We run small uncrewed survey boats on lakes, harbours and shallow coasts. We need our own underwater thruster, carried below the hull; each boat has two and steers by running them at different speeds.

1. Volume: 150 thrusters a year. It is a middle-priced product: cost matters, but less than a boat stranded on a job.
2. Supply: 18 V tool batteries (21 V when full), through our reversible, sensorless three-phase controller. It allows 40 A for 30 s, then 29 A. The thruster is rated at 600 W electrical input.
3. Thrust: at least 70 N held with the boat tied up, and at least 30 N at 4 m/s on 18 V. It must also run astern.
4. Mounting: a holder flush with the hull's bottom clamps a flat tongue 5 mm thick, up to 75 mm long fore and aft. It needs 30 to 45 mm of depth.
5. Connection: a keyed three-pin screw-lock socket, 130 mm above the hull's bottom and 210 mm to one side of the holder. The lead must stay clear of the holder.
6. Size: at most 225 mm below the hull's bottom and 300 mm fore and aft. Mass at most 1.25 kg with its lead.
7. Turns: it must stand a hard turn at 4 m/s with the water meeting it 20 degrees off the bow.
8. Grounding: when the boat drifts into the shallows, the propeller must not be the first thing to touch.
9. Water: fresh and salt, often with sand in it. Crews rinse the boat after use.
10. Service: a damaged propeller is changed on the shore with hand tools. A propeller fitted the wrong way round must be obvious.

We have a small workshop with turning, milling, routing, printing, sheet work and welding. Outside suppliers do castings, mouldings, forgings, coatings and electrical parts.

---

**What the water asks for**

Three cases size the thruster: full throttle with the boat tied up, which gives the most torque and thrust; 4 m/s, which sets pitch and motor speed; and the hard turn, which bends whatever joins the thruster to the hull. Sand and salt decide how the motor meets the water.

**How deep the axis hangs**

I put the propeller's axis 70 mm below the hull's bottom. A 104 mm propeller then clears the bottom by 18 mm. An 80 mm propeller of the same shape would need about 30% more power for the same thrust. One of 130 mm would leave only 5 mm to the hull.

The part that grounds first reaches 127 mm below the axis, 75 mm beyond the propeller's circle, so the total depth is 197 mm. Hanging everything 30 mm lower would make it 227 mm, over the limit.

**One plate as strut and skid**

The holder wants a flat tongue 5 mm thick. A tube strut would need an adapter there and a separate skid below. One 5 mm plate does all three jobs: a short lobe enters the holder by 39 mm, the middle carries the motor pod, and a long lobe sweeps aft and down.

In the turn, the long lobe has about 0.011 m². At 4 m/s and a force coefficient of 1 it takes 8 kPa x 0.011 m² = 88 N, centred 146 mm from the holder's mouth, or 12.9 N m. The peak motor torque of 2.05 N m and 2.7 N m from the rest of the plate bring this to about 17.7 N m. The section there is 61 x 5 mm, with a modulus of 254 mm³, so the bending stress is about 70 MPa. The lobe's load is centred about 83 mm behind the middle of the tongue, which adds some 15 MPa of twisting shear. Plain PETG or ABS would yield. Phenolic laminate stands around 100 MPa dry. Aluminium would be stronger, but adds about 125 g and corrodes where sand scratches it. I take the laminate, routed to outline with its edges rounded.

**Flooded motor or sealed motor**

A sealed motor with an inner rotor needs a housing and a rotating seal, which sand wears. Inside the same 50 mm its rotor would be about 25 mm across, against 41 mm at the gap of an outer rotor. Torque goes with the square of that, so it gives about 2.7 times less for its length and needs a gearbox. I choose an outer rotor running in the water, driving the propeller directly. Epoxy seals the windings and the magnets.

**Matching winding to propeller**

The bought core is 40 mm across and 40 mm long, with 12 teeth, inside 14 magnets. Seven turns a tooth, in star, give about 185 rpm per volt, or 0.052 N m per ampere. I allow 0.18 ohm for the hot circuit.

- At 4 m/s on 18 V the motor draws 17 A: (18 - 17 x 0.18) x 185, or about 2,770 rpm. A pitch of 117 mm then advances 5.4 m/s, which leaves slip to make thrust. I estimate 38 N.
- Tied up, series curves for such propellers suggest a thrust coefficient of 0.53 and a torque coefficient of 0.09. That is 0.53 / (0.09 x 0.104 m) = 57 N for each N m.
- At 29 A the motor gives 1.5 N m. About 0.1 N m goes in drag, which leaves 80 N. At 40 A it gives about 2.05 N m and 112 N. I size the structure for 115 N.

**Keeping water out of copper and sand out of the gap**

A phenolic laminate sleeve, 41 mm outside with a 0.4 mm wall, is bonded to the motor base. It is the mould for the potting epoxy, then stays as the wear face. At 29 A the whole circuit loses 29² x 0.18 = 151 W. Even if all of it crossed the sleeve's 7,400 mm², the wall, at 0.3 W/(m K), would add only about 27 K.

Cooling water enters through a 0.5 mm gap at the can's mouth, passes the sleeve with 0.65 mm, and leaves by two 4 mm vents and a 1 mm slit. Every passage behind the mouth is wider than the mouth, so grit that gets in can get out. The vents lie at the bell's wall, where sand gathers.

**The turning bell**

A mild steel can closes the magnets' flux behind a 1.6 mm wall. It is bonded to an aluminium end plate. Fingers on the plate stand between the magnets and back up their glue; a spacer ring does the same at the open end. Spun-in epoxy covers magnets and bore. Torque goes from can to end plate to tail cone to propeller, so the shaft carries none of it.

**Thrust into the hull**

Two stainless 8 x 16 x 5 bearings sit at the ends of a tube that is one piece with the motor base, 65 mm between centres. Ahead, the shaft's shoulder pushes on the rear bearing. Astern, the shaft's head pulls a collar against the front one. The collar's set screw, at 1 N m, presses with roughly 1,250 N on a flat, so friction alone holds more than 115 N.

The nose straddles the fin. Forward thrust passes from its slot floor into the fin's notch, over about 86 mm², at 1.3 MPa. Two brass cross screws carry thrust astern.

**A propeller that goes on one way**

A 3.9 mm tongue on the cone fits a 4 mm slot in the hub and carries the torque both ways, at about 28 MPa. The nut only clamps. The hub's bore steps from 5 to 4.5 mm towards its tail, so a hub put on backwards stops short and hides the thread.

**Making 150 a year**

Moulds for the nose would be spread over too few pieces, so it is printed in PETG, solid and standing on its base. That asks for sloped roofs inside and flattened crowns on the cross screws' counterbores. Base, end plate and cone are turned from 6061-T6 and anodised; shaft, stub and nut are turned from 316. The propeller's twisted blades suit investment casting in A356, with only the hub machined. Core, magnets, bearings, screws and the lead with its moulded plug are bought.

**The lead**

A 7 mm water-blocked lead with three 14 AWG cores enters the base through a flexible polyurethane seal, and its cores end in the potting. It runs along the fin's trailing edge under one tie. It then turns sideways 2.5 mm below the holder's mouth and goes across the hull's bottom to the socket.

**Assembly and service**

1. Seal the lead into the base, slide on the wound core, bond the sleeve and pot.
2. Fit the bearings. Build the bell on its shaft and slide it in; the tube's 8.6 mm bore guides the shaft while the magnets pull.
3. Fit washer and collar and set the end play. Add cone and stub.
4. Screw on the nose, slide in the fin, tighten the cross screws and tie the lead.
5. Fit propeller, washer and nut.

A flat driver changes the propeller. For new bearings the fin, nose and collar come off and the rotor pulls out aft. A damaged winding or lead means a new potted stator.

**Check against the brief**

1. Volume: processes suit 150 a year; cost not costed.
2. Supply: it runs on 18 to 21 V within both current limits; the temperature of winding and lead at 29 A is to be tested. 600 W is reached continuously only under way on a full battery, where 29 A x 21 V = 609 W; at 18 V it is missed, with at most 522 W held. Holding it there takes 600 / 18 = 33.3 A, above the controller's 29 A, so I ask the buyer: is 600 W needed at 18 V too?
3. Thrust: 80 N held and 38 N at 4 m/s, both estimates to be tested. Thrust astern is to be tested.
4. Holder: met, 5 mm thick, 39 mm deep (30 to 45 asked), about 61 mm long (at most 75).
5. Connection: met at the socket: the plug's locking ring is drawn 210 mm to the side and 121 to 134 mm up, round the 130 mm asked. The lead is drawn 2.5 mm clear of the holder, but needs a clip on the hull to stay there, which isn't in the model yet.
6. Size: met, 197 mm deep (at most 225) and about 257 mm long (at most 300). Mass is estimated at 1.1 kg against 1.25 kg, to be weighed.
7. Turn: 70 MPa of bending with 15 MPa of twisting shear, against about 100 MPa dry. Laminate takes up water, so wet strength is to be tested. The sum leaves out the side force on motor and propeller, and fatigue; both must be worked out before release. If the laminate falls short, the fin needs glass-epoxy sheet.
8. Grounding: met on a level bottom and on a shelving one. The long lobe's end lies 65 mm lower than the blades' rear edges and 41 mm ahead of them, so when the boat drifts stern first, only a rise steeper than 65 in 41, about 58 degrees, meets the propeller first. Backing into a step can still hit the propeller, which sits behind the fin and has no guard. So can drifting sideways onto one, as the blades reach 52 mm to each side and the fin only 2.5 mm. The crews' instructions therefore say: "Near steps, ledges and walls, don't back the boat or let it drift stern first or sideways: the propeller can strike before the fin." A boat adrift can't obey that, so steps stay open: I ask the buyer whether they count as shallows. If so, the propeller needs a guard.
9. Water: to be tested. The bearings run wet and are wear parts. There is no anode, so paste in the joints between stainless steel and aluminium, sound paint on the can and rinsing all matter. If the test shows corrosion, the pod must get an anode.
10. Service: met for a reversed hub, which stops 25 mm short of the cone. A hub turned off its tongue can still be tightened; only a 2.5 mm gap shows it. Before release, tongue and slot must grow past 5 mm, the nut's grip on the stub, so that the nut can't start.

**What comes next**

1. Get the buyer's answer on input power. Nothing in the model has changed for it, and release waits for this: tied up at 18 V the motor draws only about 32 A, so a yes would change the winding or the propeller as well as the controller's limit.
2. Get the buyer's answer on steps: if they count as shallows, design a guard for the propeller.
3. Before release, lengthen the tongue and deepen its slot, add the lead's clip, and work out the fin's side force and fatigue.

design.py (build123d, millimetres) builds the pieces and their assembly, and ends with product, the parts list, where each made piece names the folder of its shop programs. Its other words: bodies: what moves as one, the first standing still; joins: how the copies of a body hold; joints: a tree, each at 0 in the pose drawn; flexible: thin and springy; cables: drawn only; order: each copy with the way it comes from, and how far; show: about six seconds of the product at work; stands: false if it is held, hung or bolted down; mounted: what a wall, door or bench holds; part_of: the larger machine; in_place: wound, tied or threaded where it sits; carries: the load of its use; yearly: how many are made in a year; spec: the ratings, loads, sizes and flows of such a product; drives: what moves each axis.

FILE: design.py
"""Fin thruster of a survey boat: a flooded outer-rotor motor behind a printed nose, driving an open propeller."""

import functools
import math

from build123d import *


POD_D = 50
LEAD_IN = 0.4
EDGE_BREAK = 0.3

# Fasteners, all M4; tightened in N m: motor screws 0.35, cross screws 0.5, stub and propeller nut 0.7, set screw 1, cone screws 1.5
M4, M4_PITCH, M4_CLEAR, M4_FITTED = 4, 0.7, 4.5, 4.1
HEAD_D, HEAD_H, SOCKET_AF, SOCKET_DEPTH = 7, 4, 3, 2.2  # ISO 4762
INSERT_D, INSERT_L = 5, 8  # brass heat-set insert
SCREW_L, CROSS_SCREW_L = 16, 20
SET_SCREW_L, SET_SCREW_AF = 5, 2  # ISO 4026
POCKET_D = 8
WASHER_BORE, WASHER_D, WASHER_T = 4.3, 8, 0.5  # ISO 7092
CROSS_WASHER_D, CROSS_WASHER_T = 9, 0.8  # ISO 7089

# Fin: x across the pod, y forward from the nose's tip
FIN_T = 5
FIN_EDGE_R = 1.5
NOTCH_X, NOTCH_Y, NOTCH_R = 25.5, -74, 3.2
HEEL = (-60, -71.5)  # the cable lies along the edge from here to the notch
HEEL_NOTCH_Y = -80
FIN_CORNERS = [  # x, y, radius
    (0, 0.5, 20),
    (-56, 3, 320),
    (-91, -0.5, 48),
    (-122, -15.5, 14.5),
    (-80, -47, 210),
    (*HEEL, 8),
    (-NOTCH_X, HEEL_NOTCH_Y, 2),
    (-NOTCH_X, NOTCH_Y, NOTCH_R),
    (NOTCH_X, NOTCH_Y, NOTCH_R),
    (NOTCH_X, -93, 5),
    (38.5, -120, 18),
    (63, -152.5, 600),
    (101, -219, 16.5),
    (127.5, -190, 34),
    (125, -145, 170),
    (86.5, -50.5, 160),
]
CROSS_HOLES = (30, 60)  # behind the nose's tip
TIE_HOLE, TIE_HOLE_D = (-37.5, -71.5), 4.5

# Nose
NOSE_L, NOSE_BARREL_L = 94, 11
PRONG_SHORT, PRONG_TIP_R = 1, 3.2  # each prong ends blunt
SLOT_W = FIN_T + 0.05  # dressed to a push fit on the sheet, so that both cross screws clamp
SLOT_END_DROP = 4  # clears the round corners of the fin's notch
MOTOR_PCD, MOTOR_SCREWS, MOTOR_SCREW_ANGLE = 34, 4, 45
NOSE_POCKET_D = 8.4  # passes the washer
POCKET_FLOOR = 9
COUNTERBORE_D, INSERT_SEAT_Y = 9.5, -11.5
MELT_RING_D, MELT_RING_DEPTH = 6.6, 0.5  # takes the melt round each insert
HEAD_SEAT_Y = 7
RECESS_PLAY, RECESS_H, RECESS_ROOF_D = 0.3, 11.5, 8  # room for the collar
CABLE_SLOT_W, CABLE_SLOT_H = 8, 14

# Motor base
BASE_T, RUNNING_GAP = 9.5, 0.5
PILOT_D, PILOT_H = 20, 2
SLEEVE_SEAT_D, SLEEVE_SEAT_L = 40.1, 2.5
BASE_BACK = BASE_T + SLEEVE_SEAT_L
MOTOR_TAP_DEPTH, MOTOR_HOLE_DEPTH = 7.8, 9.3  # blind, so that no resin reaches the threads
SHOULDER_D, SHOULDER_L = 22, 9.5
TUBE_D, TUBE_END = 19.95, 68
TUBE_BORE = 8.6  # it guides the shaft's tip while the magnets draw the bell on
TUBE_FLAT = 9.2  # from the axis; it keys the stator core
ENTRY_X, ENTRY_D = -15.2, 8  # cable entry
WELL_X, WELL_D, WELL_DEPTH = -16.5, 12, 6.5  # holds the seal round the cable's bend
BEARING_BORE, BEARING_D, BEARING_W = 8, 16, 5  # 688-2RS
INNER_RING_D, OUTER_RING_BORE = 10.6, 11
BEARING_SEAT_D = BEARING_D - 0.01  # N7
BEARING_RELIEF_D, BEARING_RELIEF_L = 13, 1  # the shoulders touch the outer rings only

# Stator: a stock core, sized over its 0.2 epoxy coat; 12 teeth with 7 turns each, in star, give 185 rpm per volt
TEETH, STATOR_D, STACK_L, STATOR_BORE, YOKE_D = 12, 40, 40, 20, 24
TOOTH_W, TOOTH_SHOE_X, SLOT_MOUTH, SLOT_CORNER_R = 3.2, 18.2, 2, 0.4
COIL_FROM, COIL_TO, COIL_GAP = 12.3, 18, 0.3
COIL_END_INNER, COIL_END_OUTER = 2.5, 4
PHASE_TEETH = 2  # from one phase's lead to the next
SLEEVE_D, SLEEVE_WALL, SLEEVE_SHORT = 41, 0.4, 1  # it ends short of the tube, and sets the resin's level
SLEEVE_BORE, SLEEVE_L = SLEEVE_D - 2 * SLEEVE_WALL, TUBE_END - SLEEVE_SHORT - BASE_T

# Rotor
CAN_L, CAN_BORE, CAN_SEAT_D = 59, 46.8, 45  # bores
POLES, MAGNET_T, MAGNET_W, GLUE_GAP = 14, 2, 7.5, 0.05
MAGNET_FROM = 7.5  # the can's shoulder, from its rear end
BELL_BORE = 42.3  # of spacer, lining and spigot alike: grit that gets in at the mouth passes the sleeve
FINGER_L, NOTCH_W = 3, MAGNET_W + 0.2
SPACER_L = CAN_L - MAGNET_FROM - STACK_L
RIM_T, RIM_CHAMFER = 9, 0.6
SPIGOT_D, SPIGOT_L = CAN_SEAT_D - 2 * GLUE_GAP, MAGNET_FROM + FINGER_L  # bonded in the can
SPIGOT_NOTCH_DEPTH = FINGER_L + 0.2  # the magnets seat on the can's shoulder
LAND_D, LAND_H = 41, 1  # leaves a slit round the cone for the cooling water and its grit
CONE_SEAT_D = 18  # H7
CONE_PILOT_D, CONE_PILOT_L = CONE_SEAT_D - 0.03, 3
VENTS, VENT_R, VENT_D, VENT_ANGLE, VENT_SLOT_END, VENT_SLOT_DEPTH = 2, 19, 4, 90, 21.5, 2.5  # at the bell's wall, where sand gathers
PLATE_BORE = 10  # H7
SHAFT_D, SHAFT_SEAT_D = BEARING_BORE, PLATE_BORE + 0.03  # s6
SHAFT_HEAD_D, SHAFT_HEAD_T = 12, 1.5
CONE_SEAT_DEPTH = CONE_PILOT_L + SHAFT_HEAD_T + 0.2  # it shuts the shaft's head in
SHAFT_RELIEF_D, SHAFT_RELIEF_W, SHAFT_LEAD_IN = 7.8, 1, 0.8
SHAFT_FLAT, SHAFT_FLAT_L = 3.5, 6
SHIM_D, SHIM_T = 10, 0.5
COLLAR_D, COLLAR_W = 16, 8  # DIN 705 A 8

# Tail cone
CONE_D, CONE_L, CONE_FLANK_L, CONE_FLANK_R = 47, 41.5, 39, 60
CONE_BAND_L, CONE_CHAMFER = 1.5, 0.6
NECK_D, NECK_BLEND_R = 12, 5
DOG_W, DOG_H = 3.9, 2.5
CONE_PCD, CONE_SCREWS, CONE_POCKET_FLOOR = 33, 3, 7  # count and depth
POCKET_LIP, POCKET_LIP_AT = 0.9, 13  # a land where each pocket runs out of the flank
STUB_BORE, STUB_SEAT_DEPTH, STUB_HOLE_DEPTH = 5, 6, 20  # H7
STUB_TAP_DEPTH = STUB_HOLE_DEPTH - 3 * M4_PITCH
STUB_D, STUB_FRONT_L, STUB_THREAD_L = STUB_BORE - 0.03, 10, 7.5
RELIEF_D, RELIEF_W = 3, 1.5  # thread relief
STUB_SLOT_W, STUB_SLOT_DEPTH = 1, 1.2
PROP_NUT_D, PROP_NUT_L = 7, 7.5
NUT_SLOT_W, NUT_SLOT_DEPTH, NUT_SLOT_CLEAR = 1.2, 2, 0.5  # for a 1.2 x 6.5 driver, which stays clear of the stub's end

# Propeller: right-handed, 104 across, of 117 pitch on true cylinders; the dog carries the torque both ways, so the locked nut only clamps
HUB_D, HUB_L, HUB_NOSE_L, HUB_TAIL_R = 15, 32, 3, 1.5
HUB_SEAT_L, HUB_STEP_PLAY = 26, 1  # the bore steps down behind it: put on backwards, the hub stops short and hides the thread
DOG_SLOT_W, DOG_SLOT_DEPTH = 4, 3.3
BLADES, BLADE_ANGLE = 3, 43  # from the dog's slot to the first blade
BLADE_EDGE_R, BLADE_CAMBER, FULL_CAMBER_CHORD = 0.6, 0.05, 50
BLADE_ROWS = [  # flat sections: radius, chord, pitch at mid-chord, skew, rake from the hub's front, thickness
    (2, 16, 83, -2, 19.5, 3.6),
    (7, 31.5, 84, 0, 16.5, 3.5),
    (12, 45, 84, 1, 15.2, 3.3),
    (18, 56.5, 85, 1.5, 15.5, 3),
    (25, 62.5, 90, 0.5, 17.3, 2.7),
    (32, 60.5, 101, -2.5, 19.3, 2.4),
    (38, 53, 113, -5.5, 20.4, 2.1),
    (43, 43, 121, -7.5, 20.9, 1.8),
    (46.5, 32, 125, -8.5, 21, 1.6),
    (48.8, 19, 126, -8.5, 21, 1.4),
    (49.7, 7, 126, -8.5, 21, 1.3),
]
ROTOR_ANGLE = -57

# Cable, tie and plug
CABLE_D, CABLE_STANDOFF, CABLE_TURN_X = 7, 3.9, -64
CABLE_BEND_R = 3 * CABLE_D
JACKET_BORE, JACKET_END = 5, 9.5
HULL_SIDE_Y, HULL_SIDE_R = 210, 55  # the lead runs across the hull's bottom and up its side
PLUG_AT = (-155, HULL_SIDE_Y, -60)  # from the nose's tip; the mouth is at deck height
SIDES, CORE_D, CORE_OFFSET, CORE_BEND_R, CORE_SPREAD_R, CORE_STEP = (-1, 0, 1), 2.3, 1.33, 7, 15.5, 6
TIE_W, TIE_T, TIE_BEND_R, TIE_LEAN = 3.6, 1.2, 0.5, 4
TIE_HEAD_L, TIE_HEAD_W, TIE_HEAD_H = 6.4, 6.2, 5
PLUG_D, PLUG_L, PLUG_BOOT_D, PLUG_BOOT_L, PLUG_MOUTH_D, PLUG_MOUTH_L = 18, 42, 9, 14, 13, 9
PLUG_GRIP, PLUG_PIN_D, PLUG_PIN_PCD, PLUG_KEY_W, PLUG_EDGE_R = 12, 3.5, 6.5, 2, 1.5
LOCK_RING_D, LOCK_RING_L, LOCK_RING_BORE, LOCK_RING_DEPTH, LOCK_FLUTES, LOCK_FLUTE_D = 23, 13, 18, 7, 12, 2

# Heights of the mating faces, from the propeller nut up
Z_HUB = PROP_NUT_L + WASHER_T + HUB_L
Z_CONE = Z_HUB + CONE_L
Z_CAN = Z_CONE + LAND_H + RIM_T
Z_BASE = Z_CAN + CAN_L + RUNNING_GAP + BASE_T
Z_TIP = Z_BASE + NOSE_L
STACK_TOP = -BASE_BACK - SHOULDER_L  # below the base's face
Z_STACK = Z_BASE + STACK_TOP - STACK_L
Z_SHAFT = Z_CONE - CONE_PILOT_L
Z_FRONT_BEARING = Z_BASE + PILOT_H - BEARING_W
Z_REAR_BEARING = Z_BASE - TUBE_END
Z_COLLAR = Z_BASE + PILOT_H + SHIM_T
SHAFT_SEAT_L = Z_REAR_BEARING - Z_SHAFT
SHAFT_L = Z_COLLAR + COLLAR_W + SHIM_T - Z_SHAFT
SHAFT_FLAT_AT = Z_COLLAR + COLLAR_W / 2 - Z_SHAFT
STUB_PLAIN_L = STUB_SEAT_DEPTH + HUB_SEAT_L - HUB_STEP_PLAY
STUB_REAR_L = STUB_SEAT_DEPTH + Z_HUB - NUT_SLOT_DEPTH - NUT_SLOT_CLEAR - STUB_PLAIN_L

ON_FLOOR = (Align.CENTER, Align.CENTER, Align.MIN)
HANGING = (Align.CENTER, Align.CENTER, Align.MAX)


def corner(sketch, x, y):
    """The sketch's vertex nearest to a point."""
    return sketch.vertices().sort_by_distance((x, y, 0))[0]


def rim(part, d, z):
    """The circular edges of diameter d at height z."""
    return part.edges().filter_by(GeomType.CIRCLE).filter_by(lambda e: abs(2 * e.radius - d) < 0.001 and abs(e.arc_center.Z - z) < 0.001)


def polar(r, angle):
    return r * math.cos(math.radians(angle)), r * math.sin(math.radians(angle))


def rounded_polygon(corners):
    with BuildSketch() as outline:
        Polygon(*[(x, y) for x, y, _ in corners], align=None)
        for x, y, radius in corners:
            fillet(corner(outline, x, y), radius)
    return outline.sketch


def make_fin():
    with BuildPart() as fin:
        extrude(rounded_polygon(FIN_CORNERS), amount=FIN_T / 2, both=True)
        fillet(fin.edges().group_by(Axis.Z)[0] + fin.edges().group_by(Axis.Z)[-1], FIN_EDGE_R)
        with Locations(*[(0, -aft) for aft in CROSS_HOLES]):
            Hole(M4_FITTED / 2)
        with Locations(TIE_HOLE):
            Hole(TIE_HOLE_D / 2)
    return fin.part


def lying_hole(d):
    # a round hole whose crown is a short flat between two slopes, which a printer bridges
    with BuildSketch() as hole:
        with BuildLine():
            (x, y), flat = polar(d / 2, 45), d / 2 * math.tan(math.pi / 8)
            ThreePointArc((-x, y), (0, -d / 2), (x, y))
            Polyline((x, y), (flat, d / 2), (-flat, d / 2), (-x, y))
        make_face()
    return hole.sketch


def make_nose():
    recess_r = (PILOT_D + RECESS_PLAY) / 2
    top, slot_floor = NOSE_L - PRONG_SHORT, NOSE_L + NOTCH_Y
    with BuildPart() as nose:
        with BuildSketch(Plane.XZ):
            with BuildLine():
                Polyline((PRONG_TIP_R, top), (0, top), (0, 0), (POD_D / 2, 0), (POD_D / 2, NOSE_BARREL_L))
                TangentArc((POD_D / 2, NOSE_BARREL_L), (PRONG_TIP_R, top), tangent=(0, 1))
            make_face()
        revolve(axis=Axis.Z)
        # recess for the base's pilot and the collar, with a roof that prints without support
        Cylinder(recess_r, RECESS_H, align=ON_FLOOR, mode=Mode.SUBTRACT)
        with Locations((0, 0, RECESS_H)):
            Cone(recess_r, RECESS_ROOF_D / 2, recess_r - RECESS_ROOF_D / 2, align=ON_FLOOR, mode=Mode.SUBTRACT)
        chamfer(rim(nose, POD_D, 0) + rim(nose, 2 * recess_r, 0), EDGE_BREAK)
        # slot for the fin
        with BuildSketch(Plane.XZ):
            half = [(NOTCH_X - SLOT_END_DROP, slot_floor), (NOTCH_X, slot_floor - SLOT_END_DROP), (NOTCH_X, NOSE_L)]
            Polygon(*half, *[(-x, z) for x, z in reversed(half)], align=None)
        extrude(amount=SLOT_W / 2, both=True, mode=Mode.SUBTRACT)
        # cable slot, which also drains the recess
        with BuildSketch(Plane.YZ):
            SlotOverall(2 * CABLE_SLOT_H, CABLE_SLOT_W, rotation=90)
        extrude(amount=-POD_D, mode=Mode.SUBTRACT)
        with Locations((0, 0, NOSE_L)):
            with PolarLocations(MOTOR_PCD / 2, MOTOR_SCREWS, MOTOR_SCREW_ANGLE):
                CounterBoreHole(M4_CLEAR / 2, NOSE_POCKET_D / 2, NOSE_L - POCKET_FLOOR)
        fillet(nose.edges(Select.LAST).filter_by(GeomType.BSPLINE), EDGE_BREAK)
        # cross screws: inserts on the near side; heads on the far side
        heights = [(0, NOSE_L - aft) for aft in CROSS_HOLES]
        for start, way in ((HEAD_SEAT_Y, -1), (INSERT_SEAT_Y, 1)):
            with BuildSketch(Plane.XZ.offset(-start)):
                with Locations(*heights):
                    add(lying_hole(COUNTERBORE_D))
            extrude(amount=way * POD_D, mode=Mode.SUBTRACT)
            fillet(nose.edges(Select.LAST).filter_by(GeomType.BSPLINE), EDGE_BREAK)
        for d, start, depth in ((M4_FITTED, 0, -HEAD_SEAT_Y), (INSERT_D, 0, -INSERT_SEAT_Y), (MELT_RING_D, INSERT_SEAT_Y, -MELT_RING_DEPTH)):
            with BuildSketch(Plane.XZ.offset(-start)):
                with Locations(*heights):
                    Circle(d / 2)
            extrude(amount=depth, mode=Mode.SUBTRACT)
    return nose.part


@functools.cache
def make_motor_base():
    with BuildPart() as base:
        Cylinder(PILOT_D / 2, PILOT_H, align=ON_FLOOR)
        Cylinder(POD_D / 2, BASE_T, align=HANGING)
        Cylinder(SLEEVE_SEAT_D / 2, BASE_BACK, align=HANGING)
        Cylinder(SHOULDER_D / 2, -STACK_TOP, align=HANGING)
        Cylinder(TUBE_D / 2, TUBE_END, align=HANGING)
        with Locations((0, 0, PILOT_H), Plane.XY.reverse().offset(TUBE_END)):
            CounterBoreHole(TUBE_BORE / 2, BEARING_RELIEF_D / 2, BEARING_W + BEARING_RELIEF_L)
            Cylinder(BEARING_SEAT_D / 2, BEARING_W, align=HANGING, mode=Mode.SUBTRACT)
        chamfer(rim(base, POD_D, 0) + rim(base, POD_D, -BASE_T) + rim(base, BEARING_SEAT_D, PILOT_H) + rim(base, BEARING_SEAT_D, -TUBE_END), EDGE_BREAK)
        chamfer(rim(base, SLEEVE_SEAT_D, -BASE_BACK), EDGE_BREAK)
        chamfer(rim(base, PILOT_D, PILOT_H) + rim(base, TUBE_D, -TUBE_END) + rim(base, TUBE_BORE, BEARING_W + BEARING_RELIEF_L - TUBE_END), LEAD_IN)
        with Locations((TUBE_FLAT, 0, STACK_TOP)):
            Box(TUBE_D, TUBE_D, TUBE_END, align=(Align.MIN, Align.CENTER, Align.MAX), mode=Mode.SUBTRACT)
        with PolarLocations(MOTOR_PCD / 2, MOTOR_SCREWS, MOTOR_SCREW_ANGLE):
            Hole(M4 / 2, MOTOR_HOLE_DEPTH)
        with Locations((ENTRY_X, 0)):
            Hole(ENTRY_D / 2, BASE_BACK)
        with Locations((WELL_X, 0)):
            Hole(WELL_D / 2, WELL_DEPTH)
    return base.part


def slot_corners():
    """x, y and radius of each corner of the slot that opens along x."""
    side = TOOTH_W / 2
    along_tooth = [(math.sqrt((YOKE_D / 2) ** 2 - side**2), side), (TOOTH_SHOE_X, side)]
    root, shoe = (Vector(point).rotate(Axis.Z, -180 / TEETH) for point in along_tooth)
    lip_x = shoe.X + (-SLOT_MOUTH / 2 - shoe.Y) * math.tan(math.pi / TEETH)
    half = [(root.X, root.Y, SLOT_CORNER_R), (shoe.X, shoe.Y, SLOT_CORNER_R), (lip_x, -SLOT_MOUTH / 2, SLOT_CORNER_R), (STATOR_D / 2 + 1, -SLOT_MOUTH / 2, SLOT_CORNER_R)]
    return half + [(x, -y, radius) for x, y, radius in reversed(half)]


@functools.cache
def stator_outline():
    """Yoke, teeth and shoes."""
    slot = rounded_polygon(slot_corners())
    with BuildSketch() as outline:
        Circle(STATOR_D / 2)
        with PolarLocations(0, TEETH, 180 / TEETH):
            add(slot, mode=Mode.SUBTRACT)
    return outline.sketch


def make_stator_core():
    """Sold by its height, within 0.3; the coat insulates slots and ends before it is wound."""
    outline, flat = stator_outline(), TUBE_FLAT + (STATOR_BORE - TUBE_D) / 2
    with BuildPart() as core:
        with BuildSketch():
            add(outline)
            Circle(STATOR_BORE / 2, mode=Mode.SUBTRACT)
            with Locations((flat, 0)):
                Rectangle(STATOR_BORE / 2 - flat, STATOR_BORE / 2, align=(Align.MIN, Align.CENTER))
        extrude(amount=STACK_L)
    return core.part


@functools.cache
def make_stator_coil():
    """The winding of the tooth that points along x, about the stack's middle."""
    with BuildPart() as coil:
        for x, end in ((COIL_FROM, COIL_END_INNER), (COIL_TO, COIL_END_OUTER)):
            with BuildSketch(Plane.YZ.offset(x)):
                SlotOverall(STACK_L + 2 * end, 2 * x * math.tan(math.pi / TEETH) - COIL_GAP, rotation=90)
        loft(ruled=True)
        Box(STATOR_D, TOOTH_W, STACK_L, mode=Mode.SUBTRACT)
    return coil.part


def make_stator_sleeve():
    """Bonded on the base, it is the mould for the potting, and stays as water barrier and wear face."""
    return plain_ring(SLEEVE_BORE, SLEEVE_D, SLEEVE_L)


@functools.cache
def cable_path():
    """From inside the plug, down the hull's side, across to the fin, along its edge and through the nose into the base; in the base's coordinates."""
    slope = math.atan2(HEEL[1] - HEEL_NOTCH_Y, -NOTCH_X - HEEL[0])
    turn, bend = (Vector(x, 0, NOSE_L + HEEL[1] - (x - HEEL[0]) * math.tan(slope) - CABLE_STANDOFF / math.cos(slope)) for x in (CABLE_TURN_X, ENTRY_X))
    plug = Vector(PLUG_AT) + (0, 0, NOSE_L)
    with BuildLine() as path:
        FilletPolyline(plug - (PLUG_GRIP, 0, 0), (CABLE_TURN_X, plug.Y, plug.Z), turn, bend, (ENTRY_X, 0, -JACKET_END), radius=(HULL_SIDE_R, CABLE_BEND_R, CABLE_BEND_R))
    return path.wire()


@functools.cache
def core_tail(side):
    """One phase core (side -1, 0 or 1) from the jacket's end to its coil; the outer two pass over a coil on their way."""
    start = Vector(*polar(CORE_OFFSET, 180 + 120 * side), -JACKET_END) + (ENTRY_X, 0, 0)
    coil_end = COIL_END_INNER + (COIL_END_OUTER - COIL_END_INNER) * (CORE_SPREAD_R - COIL_FROM) / (COIL_TO - COIL_FROM)
    stop = Vector(*polar(CORE_SPREAD_R, 180 + side * PHASE_TEETH * 360 / TEETH), STACK_TOP + coil_end)
    with BuildLine() as tail:
        if side:
            level = start + Vector(0, -side * CORE_BEND_R, -CORE_BEND_R).rotate(Axis.Z, side * 180 / TEETH)
            down = TangentArc(start, level, tangent=(0, 0, -1))
            TangentArc(level, stop, tangent=down % 1)
        else:
            TangentArc(start, stop, tangent=(0, 0, -1))
    return tail.wire()


def core_way(side):
    """Points and headings of one phase core, from the plug through the jacket to its coil."""
    path, tail, way = cable_path(), core_tail(side), []
    offset, heading = tail @ 0 - path @ 1, path % 1
    count = round(path.length / CORE_STEP)
    for k in range(count, 0, -1):
        before, heading = heading, path % (k / count)
        offset -= (before + heading) * (offset.dot(heading) / (1 + before.dot(heading)))
        way.append((path @ (k / count) + offset, heading))
    way.append((path @ 0 + offset, heading))
    return way[::-1] + [(edge @ t, edge % t) for edge in tail.order_edges() for t in (0.5, 1)]


def make_cable(bore=JACKET_BORE):
    """The jacket; the three cores run in its bore."""
    # the water-blocking filler between the cores isn't drawn
    path = cable_path()
    with BuildPart() as cable:
        with BuildSketch(Plane(path @ 0, z_dir=path % 0)):
            Circle(CABLE_D / 2)
            if bore:
                Circle(bore / 2, mode=Mode.SUBTRACT)
        sweep(path=path)
    return cable.part


@functools.cache
def core_tails():
    with BuildPart() as tails:
        for side in SIDES:
            path = core_tail(side)
            with BuildSketch(Plane(path @ 0, z_dir=path % 0)):
                Circle(CORE_D / 2)
            sweep(path=path)
    return tails.part


def make_cable_seal():
    """Polyurethane, which bonds to the jacket and flexes with it; cured first, it shuts the entry for the potting. In the base's coordinates."""
    jacket, tails = make_cable(bore=0), core_tails()
    with BuildPart() as seal:
        with Locations((WELL_X, 0, -LEAD_IN)):
            Cylinder(WELL_D / 2, WELL_DEPTH - LEAD_IN, align=HANGING)
        with Locations((ENTRY_X, 0, -WELL_DEPTH)):
            Cylinder(ENTRY_D / 2, BASE_BACK - WELL_DEPTH, align=HANGING)
        add([jacket, tails], mode=Mode.SUBTRACT)
    return seal.part


def make_potting():
    """Epoxy, poured into the sleeve under vacuum with the base down; in the base's coordinates."""
    base, coil, outline, tails = make_motor_base(), make_stator_coil(), stator_outline(), core_tails()
    with BuildPart() as potting:
        with Locations((0, 0, -BASE_BACK)):
            Cylinder(SLEEVE_BORE / 2, SLEEVE_L - SLEEVE_SEAT_L, align=HANGING)
        Cylinder(TUBE_FLAT - LEAD_IN, TUBE_END, align=HANGING, mode=Mode.SUBTRACT)
        add(base, mode=Mode.SUBTRACT)
        with Locations((0, 0, STACK_TOP - STACK_L / 2)):
            with PolarLocations(0, TEETH):
                add(coil, mode=Mode.SUBTRACT)
        with BuildSketch(Plane.XY.offset(STACK_TOP)):
            add(outline)
        extrude(amount=-STACK_L, mode=Mode.SUBTRACT)
        add(tails, mode=Mode.SUBTRACT)
    return potting.part


def plain_ring(bore, d, width, edge=0.0):
    """A washer, a sleeve or a bearing's ring."""
    with BuildPart() as ring:
        Cylinder(d / 2, width, align=ON_FLOOR)
        if edge:
            chamfer(ring.edges().filter_by(GeomType.CIRCLE), edge)
        Hole(bore / 2)
    return ring.part


def make_bearing_inner_ring():
    return plain_ring(BEARING_BORE, INNER_RING_D, BEARING_W)


def make_bearing_outer_ring():
    return plain_ring(OUTER_RING_BORE, BEARING_D, BEARING_W, EDGE_BREAK)


def make_collar_washer():
    return plain_ring(SHAFT_D, SHIM_D, SHIM_T)


def make_small_washer():
    return plain_ring(WASHER_BORE, WASHER_D, WASHER_T)


def make_cross_washer():
    return plain_ring(WASHER_BORE, CROSS_WASHER_D, CROSS_WASHER_T)


def make_rotor_can():
    with BuildPart() as can:
        Cylinder(POD_D / 2, CAN_L, align=ON_FLOOR)
        with Locations((0, 0, CAN_L)):
            CounterBoreHole(CAN_SEAT_D / 2, CAN_BORE / 2, CAN_L - MAGNET_FROM)
        chamfer(rim(can, POD_D, 0) + rim(can, POD_D, CAN_L) + rim(can, CAN_BORE, CAN_L), EDGE_BREAK)
        chamfer(rim(can, CAN_SEAT_D, 0), 2 * EDGE_BREAK)
    return can.part


def make_rotor_magnet():
    """An arc of the can's bore, about the pod's axis."""
    with BuildPart() as magnet:
        with BuildSketch():
            Circle(CAN_BORE / 2 - GLUE_GAP)
            Circle(CAN_BORE / 2 - GLUE_GAP - MAGNET_T, mode=Mode.SUBTRACT)
            Rectangle(CAN_BORE, MAGNET_W, align=(Align.MIN, Align.CENTER), mode=Mode.INTERSECT)
        extrude(amount=STACK_L)
    return magnet.part


def make_magnet_spacer():
    """A ring in the can's mouth whose fingers stand between the magnets."""
    d = CAN_BORE - 2 * GLUE_GAP
    with BuildPart() as spacer:
        with Locations((0, 0, -FINGER_L)):
            Cylinder(d / 2, SPACER_L + FINGER_L, align=ON_FLOOR)
        Hole(BELL_BORE / 2)
        chamfer(rim(spacer, d, -FINGER_L) + rim(spacer, BELL_BORE, SPACER_L), LEAD_IN)
        with PolarLocations(BELL_BORE / 2, POLES):
            Box(NOTCH_W, NOTCH_W, FINGER_L, align=HANGING, mode=Mode.SUBTRACT)
    return spacer.part


def make_end_plate():
    """Its spigot ends in fingers, which stand between the magnets and take their torque."""
    land = -RIM_T - LAND_H
    with BuildPart() as plate:
        Cylinder(SPIGOT_D / 2, SPIGOT_L, align=ON_FLOOR)
        Cylinder(POD_D / 2, RIM_T, align=HANGING)
        Cylinder(LAND_D / 2, -land, align=HANGING)
        Cylinder(CONE_PILOT_D / 2, CONE_PILOT_L - land, align=HANGING)
        with Locations((0, 0, SPIGOT_L)):
            CounterBoreHole(PLATE_BORE / 2, BELL_BORE / 2, SPIGOT_L)
        chamfer(rim(plate, POD_D, 0), EDGE_BREAK)
        chamfer(rim(plate, POD_D, -RIM_T), RIM_CHAMFER)
        chamfer(rim(plate, SPIGOT_D, SPIGOT_L) + rim(plate, CONE_PILOT_D, land - CONE_PILOT_L) + rim(plate, PLATE_BORE, land - CONE_PILOT_L), LEAD_IN)
        with Locations((0, 0, SPIGOT_L)):
            with PolarLocations(BELL_BORE / 2, POLES):
                Box(NOTCH_W, NOTCH_W, SPIGOT_NOTCH_DEPTH, align=HANGING, mode=Mode.SUBTRACT)
        with PolarLocations(CONE_PCD / 2, CONE_SCREWS):
            Hole(M4 / 2)
        with PolarLocations(VENT_R, VENTS, VENT_ANGLE):
            Hole(VENT_D / 2)
        with BuildSketch(Plane.XY.offset(land)):
            with PolarLocations((VENT_R + VENT_SLOT_END) / 2, VENTS, VENT_ANGLE):
                SlotCenterToCenter(VENT_SLOT_END - VENT_R, VENT_D)
        extrude(amount=VENT_SLOT_DEPTH, mode=Mode.SUBTRACT)
    return plate.part


def make_rotor_lining():
    """Epoxy, spun into the bell between spigot and spacer: it fills the gaps, and covers the magnets, their glue lines and the can's bore."""
    with BuildPart() as lining:
        Cylinder(CAN_BORE / 2, STACK_L, align=ON_FLOOR)
        Hole(BELL_BORE / 2)
        for z, finger_d in ((0, CAN_SEAT_D), (STACK_L - FINGER_L, CAN_BORE)):
            with BuildSketch(Plane.XY.offset(z)):
                Circle(finger_d / 2)
                with PolarLocations(BELL_BORE / 2, POLES):
                    Rectangle(NOTCH_W, NOTCH_W, mode=Mode.SUBTRACT)
            extrude(amount=FINGER_L, mode=Mode.SUBTRACT)
        with BuildSketch():
            with PolarLocations(BELL_BORE / 2, POLES):
                Rectangle(MAGNET_W, MAGNET_W)
            Circle(CAN_BORE / 2 - GLUE_GAP - MAGNET_T, mode=Mode.SUBTRACT)
        extrude(amount=STACK_L, mode=Mode.SUBTRACT)
    return lining.part


def make_shaft():
    with BuildPart() as shaft:
        Cylinder(SHAFT_HEAD_D / 2, SHAFT_HEAD_T, align=HANGING)
        Cylinder(SHAFT_SEAT_D / 2, SHAFT_SEAT_L, align=ON_FLOOR)
        Cylinder(SHAFT_RELIEF_D / 2, SHAFT_L, align=ON_FLOOR)
        with Locations((0, 0, SHAFT_L)):
            Cylinder(SHAFT_D / 2, SHAFT_L - SHAFT_SEAT_L - SHAFT_RELIEF_W, align=HANGING)
        chamfer(rim(shaft, SHAFT_D, SHAFT_L), SHAFT_LEAD_IN)
        chamfer(rim(shaft, SHAFT_SEAT_D, SHAFT_SEAT_L), EDGE_BREAK)
        with Locations((SHAFT_FLAT, 0, SHAFT_FLAT_AT)):
            Box(SHAFT_D, SHAFT_D, SHAFT_FLAT_L, align=(Align.MIN, Align.CENTER, Align.CENTER), mode=Mode.SUBTRACT)
    return shaft.part


def make_collar():
    with BuildPart() as collar:
        add(plain_ring(SHAFT_D, COLLAR_D, COLLAR_W, LEAD_IN))
        with BuildSketch(Plane.YZ):
            with Locations((0, COLLAR_W / 2)):
                Circle(M4 / 2)
        extrude(amount=COLLAR_D, mode=Mode.SUBTRACT)
    return collar.part


def cone_profile():
    """Half the cone's section, radius along x, with the stock for the dog."""
    neck_r, end = NECK_D / 2, -CONE_L - DOG_H
    with BuildSketch() as profile:
        with BuildLine():
            Polyline((neck_r, -CONE_FLANK_L), (neck_r, end), (0, end), (0, 0), (CONE_D / 2, 0), (CONE_D / 2, -CONE_BAND_L))
            RadiusArc((CONE_D / 2, -CONE_BAND_L), (neck_r, -CONE_FLANK_L), CONE_FLANK_R)
        make_face()
        fillet(corner(profile, neck_r, -CONE_FLANK_L), NECK_BLEND_R)
    return profile.sketch


def make_tail_cone():
    end = -CONE_L - DOG_H
    with BuildPart() as cone:
        with BuildSketch(Plane.XZ):
            add(cone_profile())
        revolve(axis=Axis.Z)
        Cylinder(CONE_SEAT_D / 2, CONE_SEAT_DEPTH, align=HANGING, mode=Mode.SUBTRACT)
        chamfer(rim(cone, CONE_SEAT_D, 0), LEAD_IN)
        chamfer(rim(cone, CONE_D, 0), CONE_CHAMFER)
        chamfer(rim(cone, NECK_D, end), EDGE_BREAK)
        with Locations(Plane.XY.reverse().offset(-end)):
            CounterBoreHole(M4 / 2, STUB_BORE / 2, DOG_H + STUB_SEAT_DEPTH, DOG_H + STUB_HOLE_DEPTH)
            with PolarLocations(CONE_PCD / 2, CONE_SCREWS):
                CounterBoreHole(M4_CLEAR / 2, POCKET_D / 2, -end - CONE_POCKET_FLOOR)
        with BuildSketch(Plane.XY.offset(-POCKET_LIP_AT)):
            with PolarLocations((CONE_PCD + POCKET_LIP) / 2, CONE_SCREWS):
                SlotCenterToCenter(POCKET_LIP, POCKET_D)
        extrude(amount=-CONE_L, mode=Mode.SUBTRACT)
        with Locations((0, (DOG_W + NECK_D) / 2, -CONE_L), (0, -(DOG_W + NECK_D) / 2, -CONE_L)):
            Box(2 * NECK_D, NECK_D, DOG_H, align=HANGING, mode=Mode.SUBTRACT)
    return cone.part


def make_propeller_stub():
    end = -STUB_PLAIN_L - STUB_REAR_L
    with BuildPart() as stub:
        Cylinder(STUB_D / 2, STUB_PLAIN_L, align=HANGING)
        Cylinder(RELIEF_D / 2, RELIEF_W, align=ON_FLOOR)
        with Locations((0, 0, RELIEF_W)):
            Cylinder(M4 / 2, STUB_FRONT_L - RELIEF_W, align=ON_FLOOR)
        with Locations((0, 0, end)):
            Cylinder(M4 / 2, STUB_REAR_L, align=ON_FLOOR)
        chamfer(rim(stub, M4, STUB_FRONT_L) + rim(stub, M4, end), LEAD_IN)
        chamfer(rim(stub, STUB_D, -STUB_PLAIN_L), EDGE_BREAK)
        with Locations((0, 0, end)):
            Box(2 * M4, STUB_SLOT_W, STUB_SLOT_DEPTH, align=ON_FLOOR, mode=Mode.SUBTRACT)
    return stub.part


def blade_plane(radius, chord, pitch, skew, rake, thickness):
    """A row's plane: x runs along the chord to the leading edge, y toward the blade's back."""
    angle = math.atan2(pitch, 2 * math.pi * radius)
    return Plane((radius, skew, -rake), x_dir=(0, math.cos(angle), math.sin(angle)), z_dir=(1, 0, 0))


def blade_camber(chord):
    return BLADE_CAMBER * chord * min(1, chord / FULL_CAMBER_CHORD)


def make_blade():
    with BuildPart() as blade:
        for row in BLADE_ROWS:
            half, camber, thickness = row[1] / 2 - BLADE_EDGE_R, blade_camber(row[1]), row[5]
            with BuildSketch(blade_plane(*row)):
                with BuildLine():
                    back = Spline((half, BLADE_EDGE_R), (0, camber + thickness / 2), (-half, BLADE_EDGE_R))
                    ThreePointArc(back @ 1, (-half - BLADE_EDGE_R, 0), (-half, -BLADE_EDGE_R))
                    face = Spline((-half, -BLADE_EDGE_R), (0, camber - thickness / 2), (half, -BLADE_EDGE_R))
                    ThreePointArc(face @ 1, (half + BLADE_EDGE_R, 0), back @ 0)
                make_face()
        loft()
    return blade.part


def make_propeller_casting():
    blade = make_blade()
    with BuildPart() as casting:
        Cylinder(HUB_D / 2, HUB_L, align=HANGING)
        fillet(rim(casting, HUB_D, -HUB_L), HUB_TAIL_R)
        chamfer(rim(casting, HUB_D, 0), (HUB_D - NECK_D) / 2, HUB_NOSE_L, reference=casting.faces().sort_by(Axis.Z)[-1])
        with PolarLocations(0, BLADES, BLADE_ANGLE):
            add(blade)
    return casting.part


def make_propeller():
    casting = make_propeller_casting()
    with BuildPart() as propeller:
        add(casting)
        CounterSinkHole(STUB_BORE / 2, STUB_BORE / 2 + LEAD_IN, HUB_SEAT_L, 90)
        Hole(M4_CLEAR / 2, HUB_L)
        Box(HUB_D + 1, DOG_SLOT_W, DOG_SLOT_DEPTH, align=HANGING, mode=Mode.SUBTRACT)
    return propeller.part


def make_propeller_nut():
    with BuildPart() as nut:
        Cylinder(PROP_NUT_D / 2, PROP_NUT_L, align=ON_FLOOR)
        chamfer(rim(nut, PROP_NUT_D, 0), LEAD_IN)
        Hole(M4 / 2)
        Box(2 * PROP_NUT_D, NUT_SLOT_W, NUT_SLOT_DEPTH, align=ON_FLOOR, mode=Mode.SUBTRACT)
    return nut.part


def make_cap_screw(length):
    with BuildPart() as screw:
        Cylinder(HEAD_D / 2, HEAD_H, align=ON_FLOOR)
        Cylinder(M4 / 2, length, align=HANGING)
        chamfer(rim(screw, HEAD_D, HEAD_H) + rim(screw, M4, -length), LEAD_IN)
        with BuildSketch(Plane.XY.offset(HEAD_H)):
            RegularPolygon(SOCKET_AF / 2, 6, major_radius=False)
        extrude(amount=-SOCKET_DEPTH, mode=Mode.SUBTRACT)
        with Locations((0, 0, -length)):
            Cone(M4 / 4, M4 / 8, LEAD_IN, align=ON_FLOOR, mode=Mode.SUBTRACT)  # the cup that thread rolling leaves
    return screw.part


def make_set_screw():
    with BuildPart() as screw:
        Cylinder(M4 / 2, SET_SCREW_L, align=HANGING)
        chamfer(rim(screw, M4, -SET_SCREW_L), LEAD_IN)
        with BuildSketch():
            RegularPolygon(SET_SCREW_AF / 2, 6, major_radius=False)
        extrude(amount=-SET_SCREW_AF, mode=Mode.SUBTRACT)
    return screw.part


def make_insert():
    with BuildPart() as insert:
        Cylinder(INSERT_D / 2, INSERT_L, align=HANGING)
        Hole(M4 / 2)
    return insert.part


def make_cable_tie():
    """Drawn closed round the fin's edge and the cable; the origin is the middle of the fin's hole, z points forward."""
    slope = (HEEL[1] - HEEL_NOTCH_Y) / (-NOTCH_X - HEEL[0])
    top = -math.sqrt(TIE_HOLE_D**2 - TIE_W**2) / 2
    bottom = HEEL[1] - TIE_HOLE[1] - (TIE_HOLE[0] - HEEL[0] + TIE_W / 2) * slope - (CABLE_STANDOFF + CABLE_D / 2) * math.hypot(1, slope)
    with BuildPart() as tie:
        with BuildSketch(Plane.YZ):
            with Locations((0, (top + bottom) / 2)):
                RectangleRounded(CABLE_D + 2 * TIE_T, top - bottom + 2 * TIE_T, TIE_T + TIE_BEND_R)
                RectangleRounded(CABLE_D, top - bottom, TIE_BEND_R, mode=Mode.SUBTRACT)
        extrude(amount=TIE_W / 2, both=True)
        with BuildSketch(Plane.XY.offset(bottom - TIE_T / 2)):
            RectangleRounded(TIE_HEAD_W, TIE_HEAD_L, TIE_T / 2)
        extrude(amount=-TIE_HEAD_H - TIE_T / 2)
        fillet(tie.faces().sort_by(Axis.Z)[0].edges(), TIE_T / 3)
    return tie.part


def make_plug():
    """Moulded onto the cable, which comes in at the origin; the keyed mouth faces +z, inside a ring that screws onto the boat's socket."""
    # the captive ring is drawn in one with the body
    with BuildPart() as plug:
        Cone(PLUG_BOOT_D / 2, PLUG_MOUTH_D / 2, PLUG_BOOT_L, align=ON_FLOOR)
        with Locations((0, 0, PLUG_BOOT_L)):
            Cylinder(PLUG_D / 2, PLUG_L - PLUG_BOOT_L, align=ON_FLOOR)
        fillet(rim(plug, PLUG_D, PLUG_BOOT_L), PLUG_EDGE_R)
        with BuildSketch(Plane.XY.offset(PLUG_L + LOCK_RING_DEPTH)):
            Circle(LOCK_RING_D / 2)
            with PolarLocations(LOCK_RING_D / 2, LOCK_FLUTES):
                Circle(LOCK_FLUTE_D / 2, mode=Mode.SUBTRACT)
        extrude(amount=-LOCK_RING_L)
        with Locations((0, 0, PLUG_L + LOCK_RING_DEPTH)):
            CounterSinkHole(LOCK_RING_BORE / 2, LOCK_RING_BORE / 2 + LEAD_IN, LOCK_RING_DEPTH, 90)
        with BuildSketch(Plane.XY.offset(PLUG_L)):
            Circle(PLUG_MOUTH_D / 2)
            with PolarLocations(PLUG_PIN_PCD / 2, 3):
                Circle(PLUG_PIN_D / 2, mode=Mode.SUBTRACT)
            with Locations((-PLUG_MOUTH_D / 2, 0)):
                Rectangle(PLUG_KEY_W, PLUG_KEY_W, mode=Mode.SUBTRACT)
        extrude(amount=-PLUG_MOUTH_L, mode=Mode.SUBTRACT)
        Cylinder(CABLE_D / 2, PLUG_GRIP, align=ON_FLOOR, mode=Mode.SUBTRACT)
    return plug.part


def on_rotor(z, angle=0):
    return Location((0, 0, z), (0, 0, ROTOR_ANGLE + angle))


def on_fin(x, y, behind=0):
    return Vector(x, behind, Z_TIP + y)

if __name__ == "__main__":
    coil, magnet = make_stator_coil(), make_rotor_magnet()
    screw, cross_screw, insert = make_cap_screw(SCREW_L), make_cap_screw(CROSS_SCREW_L), make_insert()
    small_washer, cross_washer = make_small_washer(), make_cross_washer()
    motor_holes = PolarLocations(MOTOR_PCD / 2, MOTOR_SCREWS, MOTOR_SCREW_ANGLE)
    inner_ring, outer_ring = make_bearing_inner_ring(), make_bearing_outer_ring()
    bearing_heights = (Z_FRONT_BEARING, Z_REAR_BEARING)
    assembly = Compound(children=[
        Location((0, 0, Z_TIP), (90, 0, 0)) * make_fin(),  # Fin-1
        Location((0, 0, Z_BASE)) * make_nose(),  # Nose-1
        *[Location(on_fin(0, -aft, HEAD_SEAT_Y + CROSS_WASHER_T), (-90, 0, 0)) * cross_screw for aft in CROSS_HOLES],  # Cross screw
        *[Location(on_fin(0, -aft, HEAD_SEAT_Y), (-90, 0, 0)) * cross_washer for aft in CROSS_HOLES],  # Cross washer
        *[Location(on_fin(0, -aft, INSERT_SEAT_Y), (90, 0, 0)) * insert for aft in CROSS_HOLES],  # Insert
        *[Location((0, 0, Z_BASE + POCKET_FLOOR + WASHER_T)) * place * screw for place in motor_holes],  # Motor screw
        *[Location((0, 0, Z_BASE + POCKET_FLOOR)) * place * small_washer for place in motor_holes],  # Motor washer
        Location((0, 0, Z_BASE)) * make_motor_base(),  # Motor base-1
        Location((0, 0, Z_STACK)) * make_stator_core(),  # Stator core-1
        *[Location((0, 0, Z_STACK + STACK_L / 2)) * place * coil for place in PolarLocations(0, TEETH)],  # Stator coil
        Location((0, 0, Z_BASE - BASE_T - SLEEVE_L)) * make_stator_sleeve(),  # Stator sleeve-1
        Location((0, 0, Z_BASE)) * make_potting(),  # Potting-1
        Location((0, 0, Z_BASE)) * make_cable_seal(),  # Cable seal-1
        *[Location((0, 0, z)) * outer_ring for z in bearing_heights],  # Bearing outer ring
        *[Location((0, 0, z)) * inner_ring for z in bearing_heights],  # Bearing inner ring
        on_rotor(Z_SHAFT) * make_shaft(),  # Shaft-1
        on_rotor(Z_COLLAR - SHIM_T) * make_collar_washer(),  # Collar washer-1
        on_rotor(Z_COLLAR) * make_collar(),  # Collar-1
        on_rotor(Z_COLLAR + COLLAR_W / 2) * Location((SHAFT_FLAT + SET_SCREW_L, 0, 0), (0, 90, 0)) * make_set_screw(),  # Set screw-1
        on_rotor(Z_CAN) * make_end_plate(),  # End plate-1
        on_rotor(Z_CAN) * make_rotor_can(),  # Rotor can-1
        *[on_rotor(Z_CAN + MAGNET_FROM, k * 360 / POLES) * magnet for k in range(0, POLES, 2)],  # Rotor magnet north
        *[on_rotor(Z_CAN + MAGNET_FROM, k * 360 / POLES) * magnet for k in range(1, POLES, 2)],  # Rotor magnet south
        on_rotor(Z_CAN + CAN_L - SPACER_L) * make_magnet_spacer(),  # Magnet spacer-1
        on_rotor(Z_CAN + MAGNET_FROM) * make_rotor_lining(),  # Rotor lining-1
        on_rotor(Z_CONE) * make_tail_cone(),  # Tail cone-1
        *[on_rotor(Z_CONE - CONE_POCKET_FLOOR) * place * Rot(180, 0, 0) * screw for place in PolarLocations(CONE_PCD / 2, CONE_SCREWS)],  # Cone screw
        on_rotor(Z_HUB + STUB_SEAT_DEPTH) * make_propeller_stub(),  # Propeller stub-1
        on_rotor(Z_HUB) * make_propeller(),  # Propeller-1
        on_rotor(PROP_NUT_L) * small_washer,  # Propeller washer-1
        on_rotor(0, 90) * make_propeller_nut(),  # Propeller nut-1
        Location(on_fin(*TIE_HOLE), (0, TIE_LEAN, 0)) * make_cable_tie(),  # Cable tie-1
        Location((0, 0, Z_BASE)) * make_cable(),  # Cable-1
        Location(Vector(PLUG_AT) + (0, 0, Z_TIP), (0, -90, 0)) * make_plug(),  # Plug-1
    ])


def copies(name, count):
    return [f"{name}-{k + 1}" for k in range(count)]


COILS = copies("Stator coil", TEETH)
MAGNETS = copies("Rotor magnet north", POLES // 2) + copies("Rotor magnet south", POLES // 2)
FORWARD, AFT = [0, 0, 1], [0, 0, -1]
POWER_LEAD = "water-blocked underwater power lead 3 x 14 AWG, polyurethane jacket 7 x 1, with moulded keyed screw-lock 3-pin plug, IP68, 60 V, 50 A"
SMALL_WASHER = {"bought": "washer ISO 7092 M4, 4.3 x 8 x 0.5, stainless A4", "material": "stainless steel 316", "finish": "stainless steel", "grams": 0.1}
# Estimates, from 0.052 N m per ampere and 0.18 ohm in the hot loop. Full throttle gives:
#   at the bollard  18 V: 2270 rpm, 32 A, 89 N    21 V: 2550 rpm, 40 A, 112 N
#   at 4 m/s        18 V: 2770 rpm, 17 A, 38 N    21 V: 3070 rpm, 24 A, 58 N
RATED_TORQUE, PEAK_TORQUE, RPM = 1.5, 2.05, 3000  # at 29 A; at 40 A; at top speed
THRUST = 115  # newtons, the most at the bollard; 29 A gives 80 N there

product = {
    "name": "Fin thruster",
    "yearly": 150,
    "part_of": "uncrewed survey boat",
    "stands": False,
    "mounted": ["Fin-1"],  # the boat's holder grips only the short lobe
    "pieces": {
        "Fin": {"folder": "fin", "material": "phenolic laminate", "finish": "#232325 plastic"},
        "Nose": {"folder": "nose", "material": "PETG", "finish": "gloss black plastic"},
        "Motor base": {"folder": "motor_base", "material": "aluminium 6061-T6", "finish": "black anodised"},
        "Stator sleeve": {"folder": "stator_sleeve", "material": "phenolic laminate", "finish": "#b9c48f plastic"},
        "Shaft": {"folder": "shaft", "material": "stainless steel 316", "finish": "stainless steel"},  # like the stub, strain-hardened bar of 500 MPa
        "End plate": {"folder": "end_plate", "material": "aluminium 6061-T6", "finish": "black anodised"},
        "Rotor can": {"folder": "rotor_can", "material": "mild steel S235", "finish": "black paint"},
        "Magnet spacer": {"folder": "magnet_spacer", "material": "aluminium 6061-T6", "finish": "aluminium"},
        "Tail cone": {"folder": "tail_cone", "material": "aluminium 6061-T6", "finish": "gold anodised",
                      "threads": [{"male": False, "d": M4, "pitch": M4_PITCH, "from": [0, 0, STUB_SEAT_DEPTH - CONE_L], "to": [0, 0, STUB_TAP_DEPTH - CONE_L]}]},
        "Propeller stub": {"folder": "propeller_stub", "material": "stainless steel 316", "finish": "stainless steel",
                           "threads": [{"male": True, "d": M4, "pitch": M4_PITCH, "from": [0, 0, RELIEF_W], "to": [0, 0, STUB_FRONT_L]},
                                       {"male": True, "d": M4, "pitch": M4_PITCH, "from": [0, 0, STUB_THREAD_L - STUB_PLAIN_L - STUB_REAR_L], "to": [0, 0, -STUB_PLAIN_L - STUB_REAR_L]}]},
        "Propeller": {"folder": "propeller", "material": "aluminium A356", "finish": "black paint"},  # A356-T6
        "Propeller nut": {"folder": "propeller_nut", "material": "stainless steel 316", "finish": "stainless steel",
                          "threads": [{"male": False, "d": M4, "pitch": M4_PITCH, "from": [0, 0, 0], "to": [0, 0, PROP_NUT_L]}]},
        "Stator core": {"bought": "outrunner stator core 4040, 12 slots, keyed bore 20, bonded 0.2 laminations, slots and ends epoxy coated", "material": "electrical steel", "finish": "dark green paint", "grams": 150},
        "Stator coil": {"bought": "enamelled copper winding wire 4 x 0.56, class H, 7 turns of the brushless motor's stator", "material": "copper", "finish": "copper", "grams": 6.2},
        "Potting": {"bought": "thermally conductive epoxy potting resin, low viscosity", "material": "epoxy resin", "finish": "white plastic", "grams": 30},
        "Cable seal": {"bought": "flexible polyurethane potting resin for underwater cables", "material": "polyurethane resin", "finish": "black plastic", "grams": 0.6},
        "Rotor lining": {"bought": "marine epoxy potting resin, ceramic filled", "material": "epoxy resin", "finish": "grey plastic", "grams": 6},
        "Rotor magnet north": {"bought": "arc magnet NdFeB N42SH 40 x 7.5 x 2, epoxy coated, north inside", "material": "neodymium", "finish": "dark grey paint", "grams": 4.5},
        "Rotor magnet south": {"bought": "arc magnet NdFeB N42SH 40 x 7.5 x 2, epoxy coated, south inside", "material": "neodymium", "finish": "dark grey paint", "grams": 4.5},
        "Bearing outer ring": {"bought": "BEARING 688", "material": "stainless steel", "finish": "stainless steel"},
        "Bearing inner ring": {"bought": "BEARING 688", "material": "stainless steel", "finish": "stainless steel"},
        "Collar": {"bought": "shaft collar DIN 705 A 8, stainless A4", "material": "stainless steel 316", "finish": "stainless steel", "grams": 9,
                   "threads": [{"male": False, "d": M4, "pitch": M4_PITCH, "from": [SHAFT_D / 2, 0, COLLAR_W / 2], "to": [COLLAR_D / 2, 0, COLLAR_W / 2]}]},
        "Collar washer": {"bought": "shim washer 8 x 10 x 0.5, stainless A4", "material": "stainless steel 316", "finish": "stainless steel", "grams": 0.1},
        "Propeller washer": SMALL_WASHER,
        "Motor washer": SMALL_WASHER,
        "Cross washer": {"bought": "ISO7089 M4", "material": "stainless steel 316", "finish": "stainless steel"},
        "Set screw": {"bought": f"ISO4026 M4x{SET_SCREW_L}", "material": "stainless steel 316", "finish": "stainless steel"},
        "Motor screw": {"bought": f"ISO4762 M4x{SCREW_L}", "material": "stainless steel 316", "finish": "stainless steel"},
        "Cone screw": {"bought": f"ISO4762 M4x{SCREW_L}", "material": "stainless steel 316", "finish": "stainless steel"},
        "Cross screw": {"bought": f"ISO4762 M4x{CROSS_SCREW_L}", "material": "brass", "finish": "brass"},
        "Insert": {"bought": f"INSERT M4x{INSERT_L}", "material": "brass", "finish": "brass"},
        "Cable tie": {"bought": "cable tie 3.6 x 140, nylon, 180 N", "material": "pa66", "finish": "black plastic", "grams": 0.4, "flexible": True},
        "Cable": {"bought": POWER_LEAD, "material": "TPU", "finish": "black rubber", "grams": 33},
        "Plug": {"bought": POWER_LEAD, "material": "TPU", "finish": "black rubber", "grams": 22},
    },
    "bodies": {
        "pod": ["Fin-1", "Nose-1", "Motor base-1"],
        "rotor": ["Shaft-1", "End plate-1", "Rotor can-1", *MAGNETS, "Magnet spacer-1", "Rotor lining-1", *copies("Bearing inner ring", 2), "Collar washer-1", "Collar-1", "Set screw-1",
                  "Tail cone-1", *copies("Cone screw", CONE_SCREWS), "Propeller stub-1", "Propeller-1", "Propeller washer-1", "Propeller nut-1"],
    },
    "joins": [
        *[[bonded, "Motor base-1", "glue"] for bonded in ("Stator core-1", "Stator sleeve-1")],
        *[[coil, "Stator core-1", "tie"] for coil in COILS],
        *[[potted, "Potting-1", "glue"] for potted in ["Motor base-1", "Stator sleeve-1", *COILS]],
        *[[sealed, "Cable seal-1", "glue"] for sealed in ("Motor base-1", "Cable-1")],  # on the roughened, primed jacket
        *[[insert, "Nose-1", "press"] for insert in copies("Insert", 2)],
        # insulating marine paste fills each fit of stainless steel in bare aluminium, the hub's bore too; threadlocker fills the threads
        *[[ring, "Motor base-1", "press"] for ring in copies("Bearing outer ring", 2)],
        *[[ring, "Shaft-1", "press"] for ring in copies("Bearing inner ring", 2)],  # a push fit, h5, so that the rotor pulls out
        ["Shaft-1", "End plate-1", "press"],
        *[[bonded, "Rotor can-1", "glue"] for bonded in ["End plate-1", *MAGNETS, "Magnet spacer-1", "Rotor lining-1"]],
        ["Propeller stub-1", "Tail cone-1", "glue"],  # high-strength retainer, so that the nut comes off first
        # low-strength threadlocker that plastics bear
        ["Propeller nut-1", "Propeller stub-1", "glue"],
        *[[screw, insert, "glue"] for screw, insert in zip(copies("Cross screw", 2), copies("Insert", 2))],
        # medium threadlocker, which a hand tool undoes
        ["Set screw-1", "Collar-1", "glue"],
        *[[screw, "End plate-1", "glue"] for screw in copies("Cone screw", CONE_SCREWS)],
        *[[screw, "Motor base-1", "glue"] for screw in copies("Motor screw", MOTOR_SCREWS)],
        *[["Cable tie-1", tied, "tie"] for tied in ("Fin-1", "Cable-1")],
    ],
    "joints": [{"name": "propeller", "type": "hinge", "on": "pod", "moves": "rotor", "at": [0, 0, Z_REAR_BEARING], "axis": FORWARD}],
    "drives": [{"joint": "propeller", "by": ["Stator coil-1", "Rotor magnet north-1"], "rated": RATED_TORQUE, "peak": PEAK_TORQUE, "speed": RPM * 6, "brake": False}],
    # Supply: one rail of 18 V (21 V full), 29 A rated and 40 A peak, from the tool batteries in the boat's deck housing.
    # The 50 A fuse, main switch, stop on loss of signal and the reversible sensorless 50 A controller are in that housing.
    # The controller limits the phase current to 40 A, folds it back to 29 A after 30 s, and cuts off at a stall.
    # Motor: controller's phases U, V, W -> the boat's deck lead -> plug, above the waterline -> 3 x 14 AWG lead -> three coils -> star point.
    # From the tooth on +x the coils run A a b B C c a A B b c C; the cores end on the fifth, seventh and ninth: phases C, A and B.
    # Each core's end is stripped and soldered solid to its coil in the potting, which blocks water along the strands.
    # The links from coil to coil and the star point lie in the potting and aren't drawn
    # The thruster has no brake, encoder, sensor or fan. Water enters at the can's mouth (0.5), passes the sleeve (0.65) and leaves by the vents and the cone's slit (1).
    "cables": [
        {"d": CORE_D, "finish": f"{colour} plastic", "through": [["pod", list(point + (0, 0, Z_BASE)), list(heading)] for point, heading in core_way(side)]}
        for side, colour in zip(SIDES, ("red", "yellow", "black"))
    ],
    "order": [
        {"put": ["Motor base-1"]},
        {"put": ["Cable-1", "Plug-1"], "from": FORWARD, "travel": 15},
        {"put": ["Cable seal-1"], "in_place": "poured"},
        {"group": "wound stator", "steps": [
            {"put": ["Stator core-1"]},
            *[{"put": [coil], "in_place": "wound"} for coil in COILS],
        ]},
        {"put": ["@wound stator"], "from": AFT, "travel": 55},
        {"put": ["Stator sleeve-1"], "from": AFT, "travel": 65},
        {"put": ["Potting-1"], "in_place": "poured"},
        {"put": ["Bearing outer ring-1", "Bearing inner ring-1"], "from": FORWARD, "travel": 10},
        {"put": ["Bearing outer ring-2", "Bearing inner ring-2"], "from": AFT, "travel": 10},
        {"group": "bell", "steps": [
            {"put": ["End plate-1"]},
            {"put": ["Shaft-1"], "from": AFT, "travel": 100},
            {"put": ["Rotor can-1"], "from": FORWARD, "travel": 85},
            {"put": MAGNETS, "from": FORWARD, "travel": 70},
            {"put": ["Magnet spacer-1"], "from": FORWARD, "travel": 40},
            {"put": ["Rotor lining-1"], "in_place": "poured"},
        ]},
        {"put": ["@bell"], "from": AFT, "travel": 80},
        {"put": ["Collar washer-1"], "from": FORWARD, "travel": 12},
        {"put": ["Collar-1"], "from": FORWARD, "travel": 12},
        {"put": ["Set screw-1"], "from": [*polar(1, ROTOR_ANGLE), 0], "travel": 20},
        {"put": ["Tail cone-1"], "from": AFT, "travel": 15},
        {"put": copies("Cone screw", CONE_SCREWS), "from": AFT, "travel": 50},
        {"put": ["Propeller stub-1"], "from": AFT, "travel": 25},
        {"group": "nose", "steps": [
            {"put": ["Nose-1"]},
            {"put": copies("Insert", 2), "from": [0, -1, 0], "travel": 25},
        ]},
        {"put": ["@nose"], "from": FORWARD, "travel": 20},
        {"put": copies("Motor washer", MOTOR_SCREWS), "from": FORWARD, "travel": 90},  # each rides in on its screw
        {"put": copies("Motor screw", MOTOR_SCREWS), "from": FORWARD, "travel": 105},
        {"put": ["Fin-1"], "from": FORWARD, "travel": 220},
        {"put": copies("Cross washer", 2), "from": [0, 1, 0], "travel": 25},
        {"put": copies("Cross screw", 2), "from": [0, 1, 0], "travel": 40},
        {"put": ["Cable tie-1"], "in_place": "tied"},
        {"put": ["Propeller-1"], "from": AFT, "travel": 45},
        {"put": ["Propeller washer-1"], "from": AFT, "travel": 10},
        {"put": ["Propeller nut-1"], "from": AFT, "travel": 10},
    ],
    "show": [
        {"move": {"propeller": 360}, "seconds": 1.5},
        {"move": {"propeller": 1800}, "seconds": 2.5, "steady": True},
        {"move": {"propeller": 1080}, "seconds": 2},
    ],
    "carries": [{"on": ["Propeller-1"], "newtons": THRUST, "way": FORWARD}],
    "spec": {
        "grams": 1100,
        "volts": 18,
        "watts": 600,
        "loads": [{"joint": "propeller", "newton_metres": PEAK_TORQUE}],
    },
}
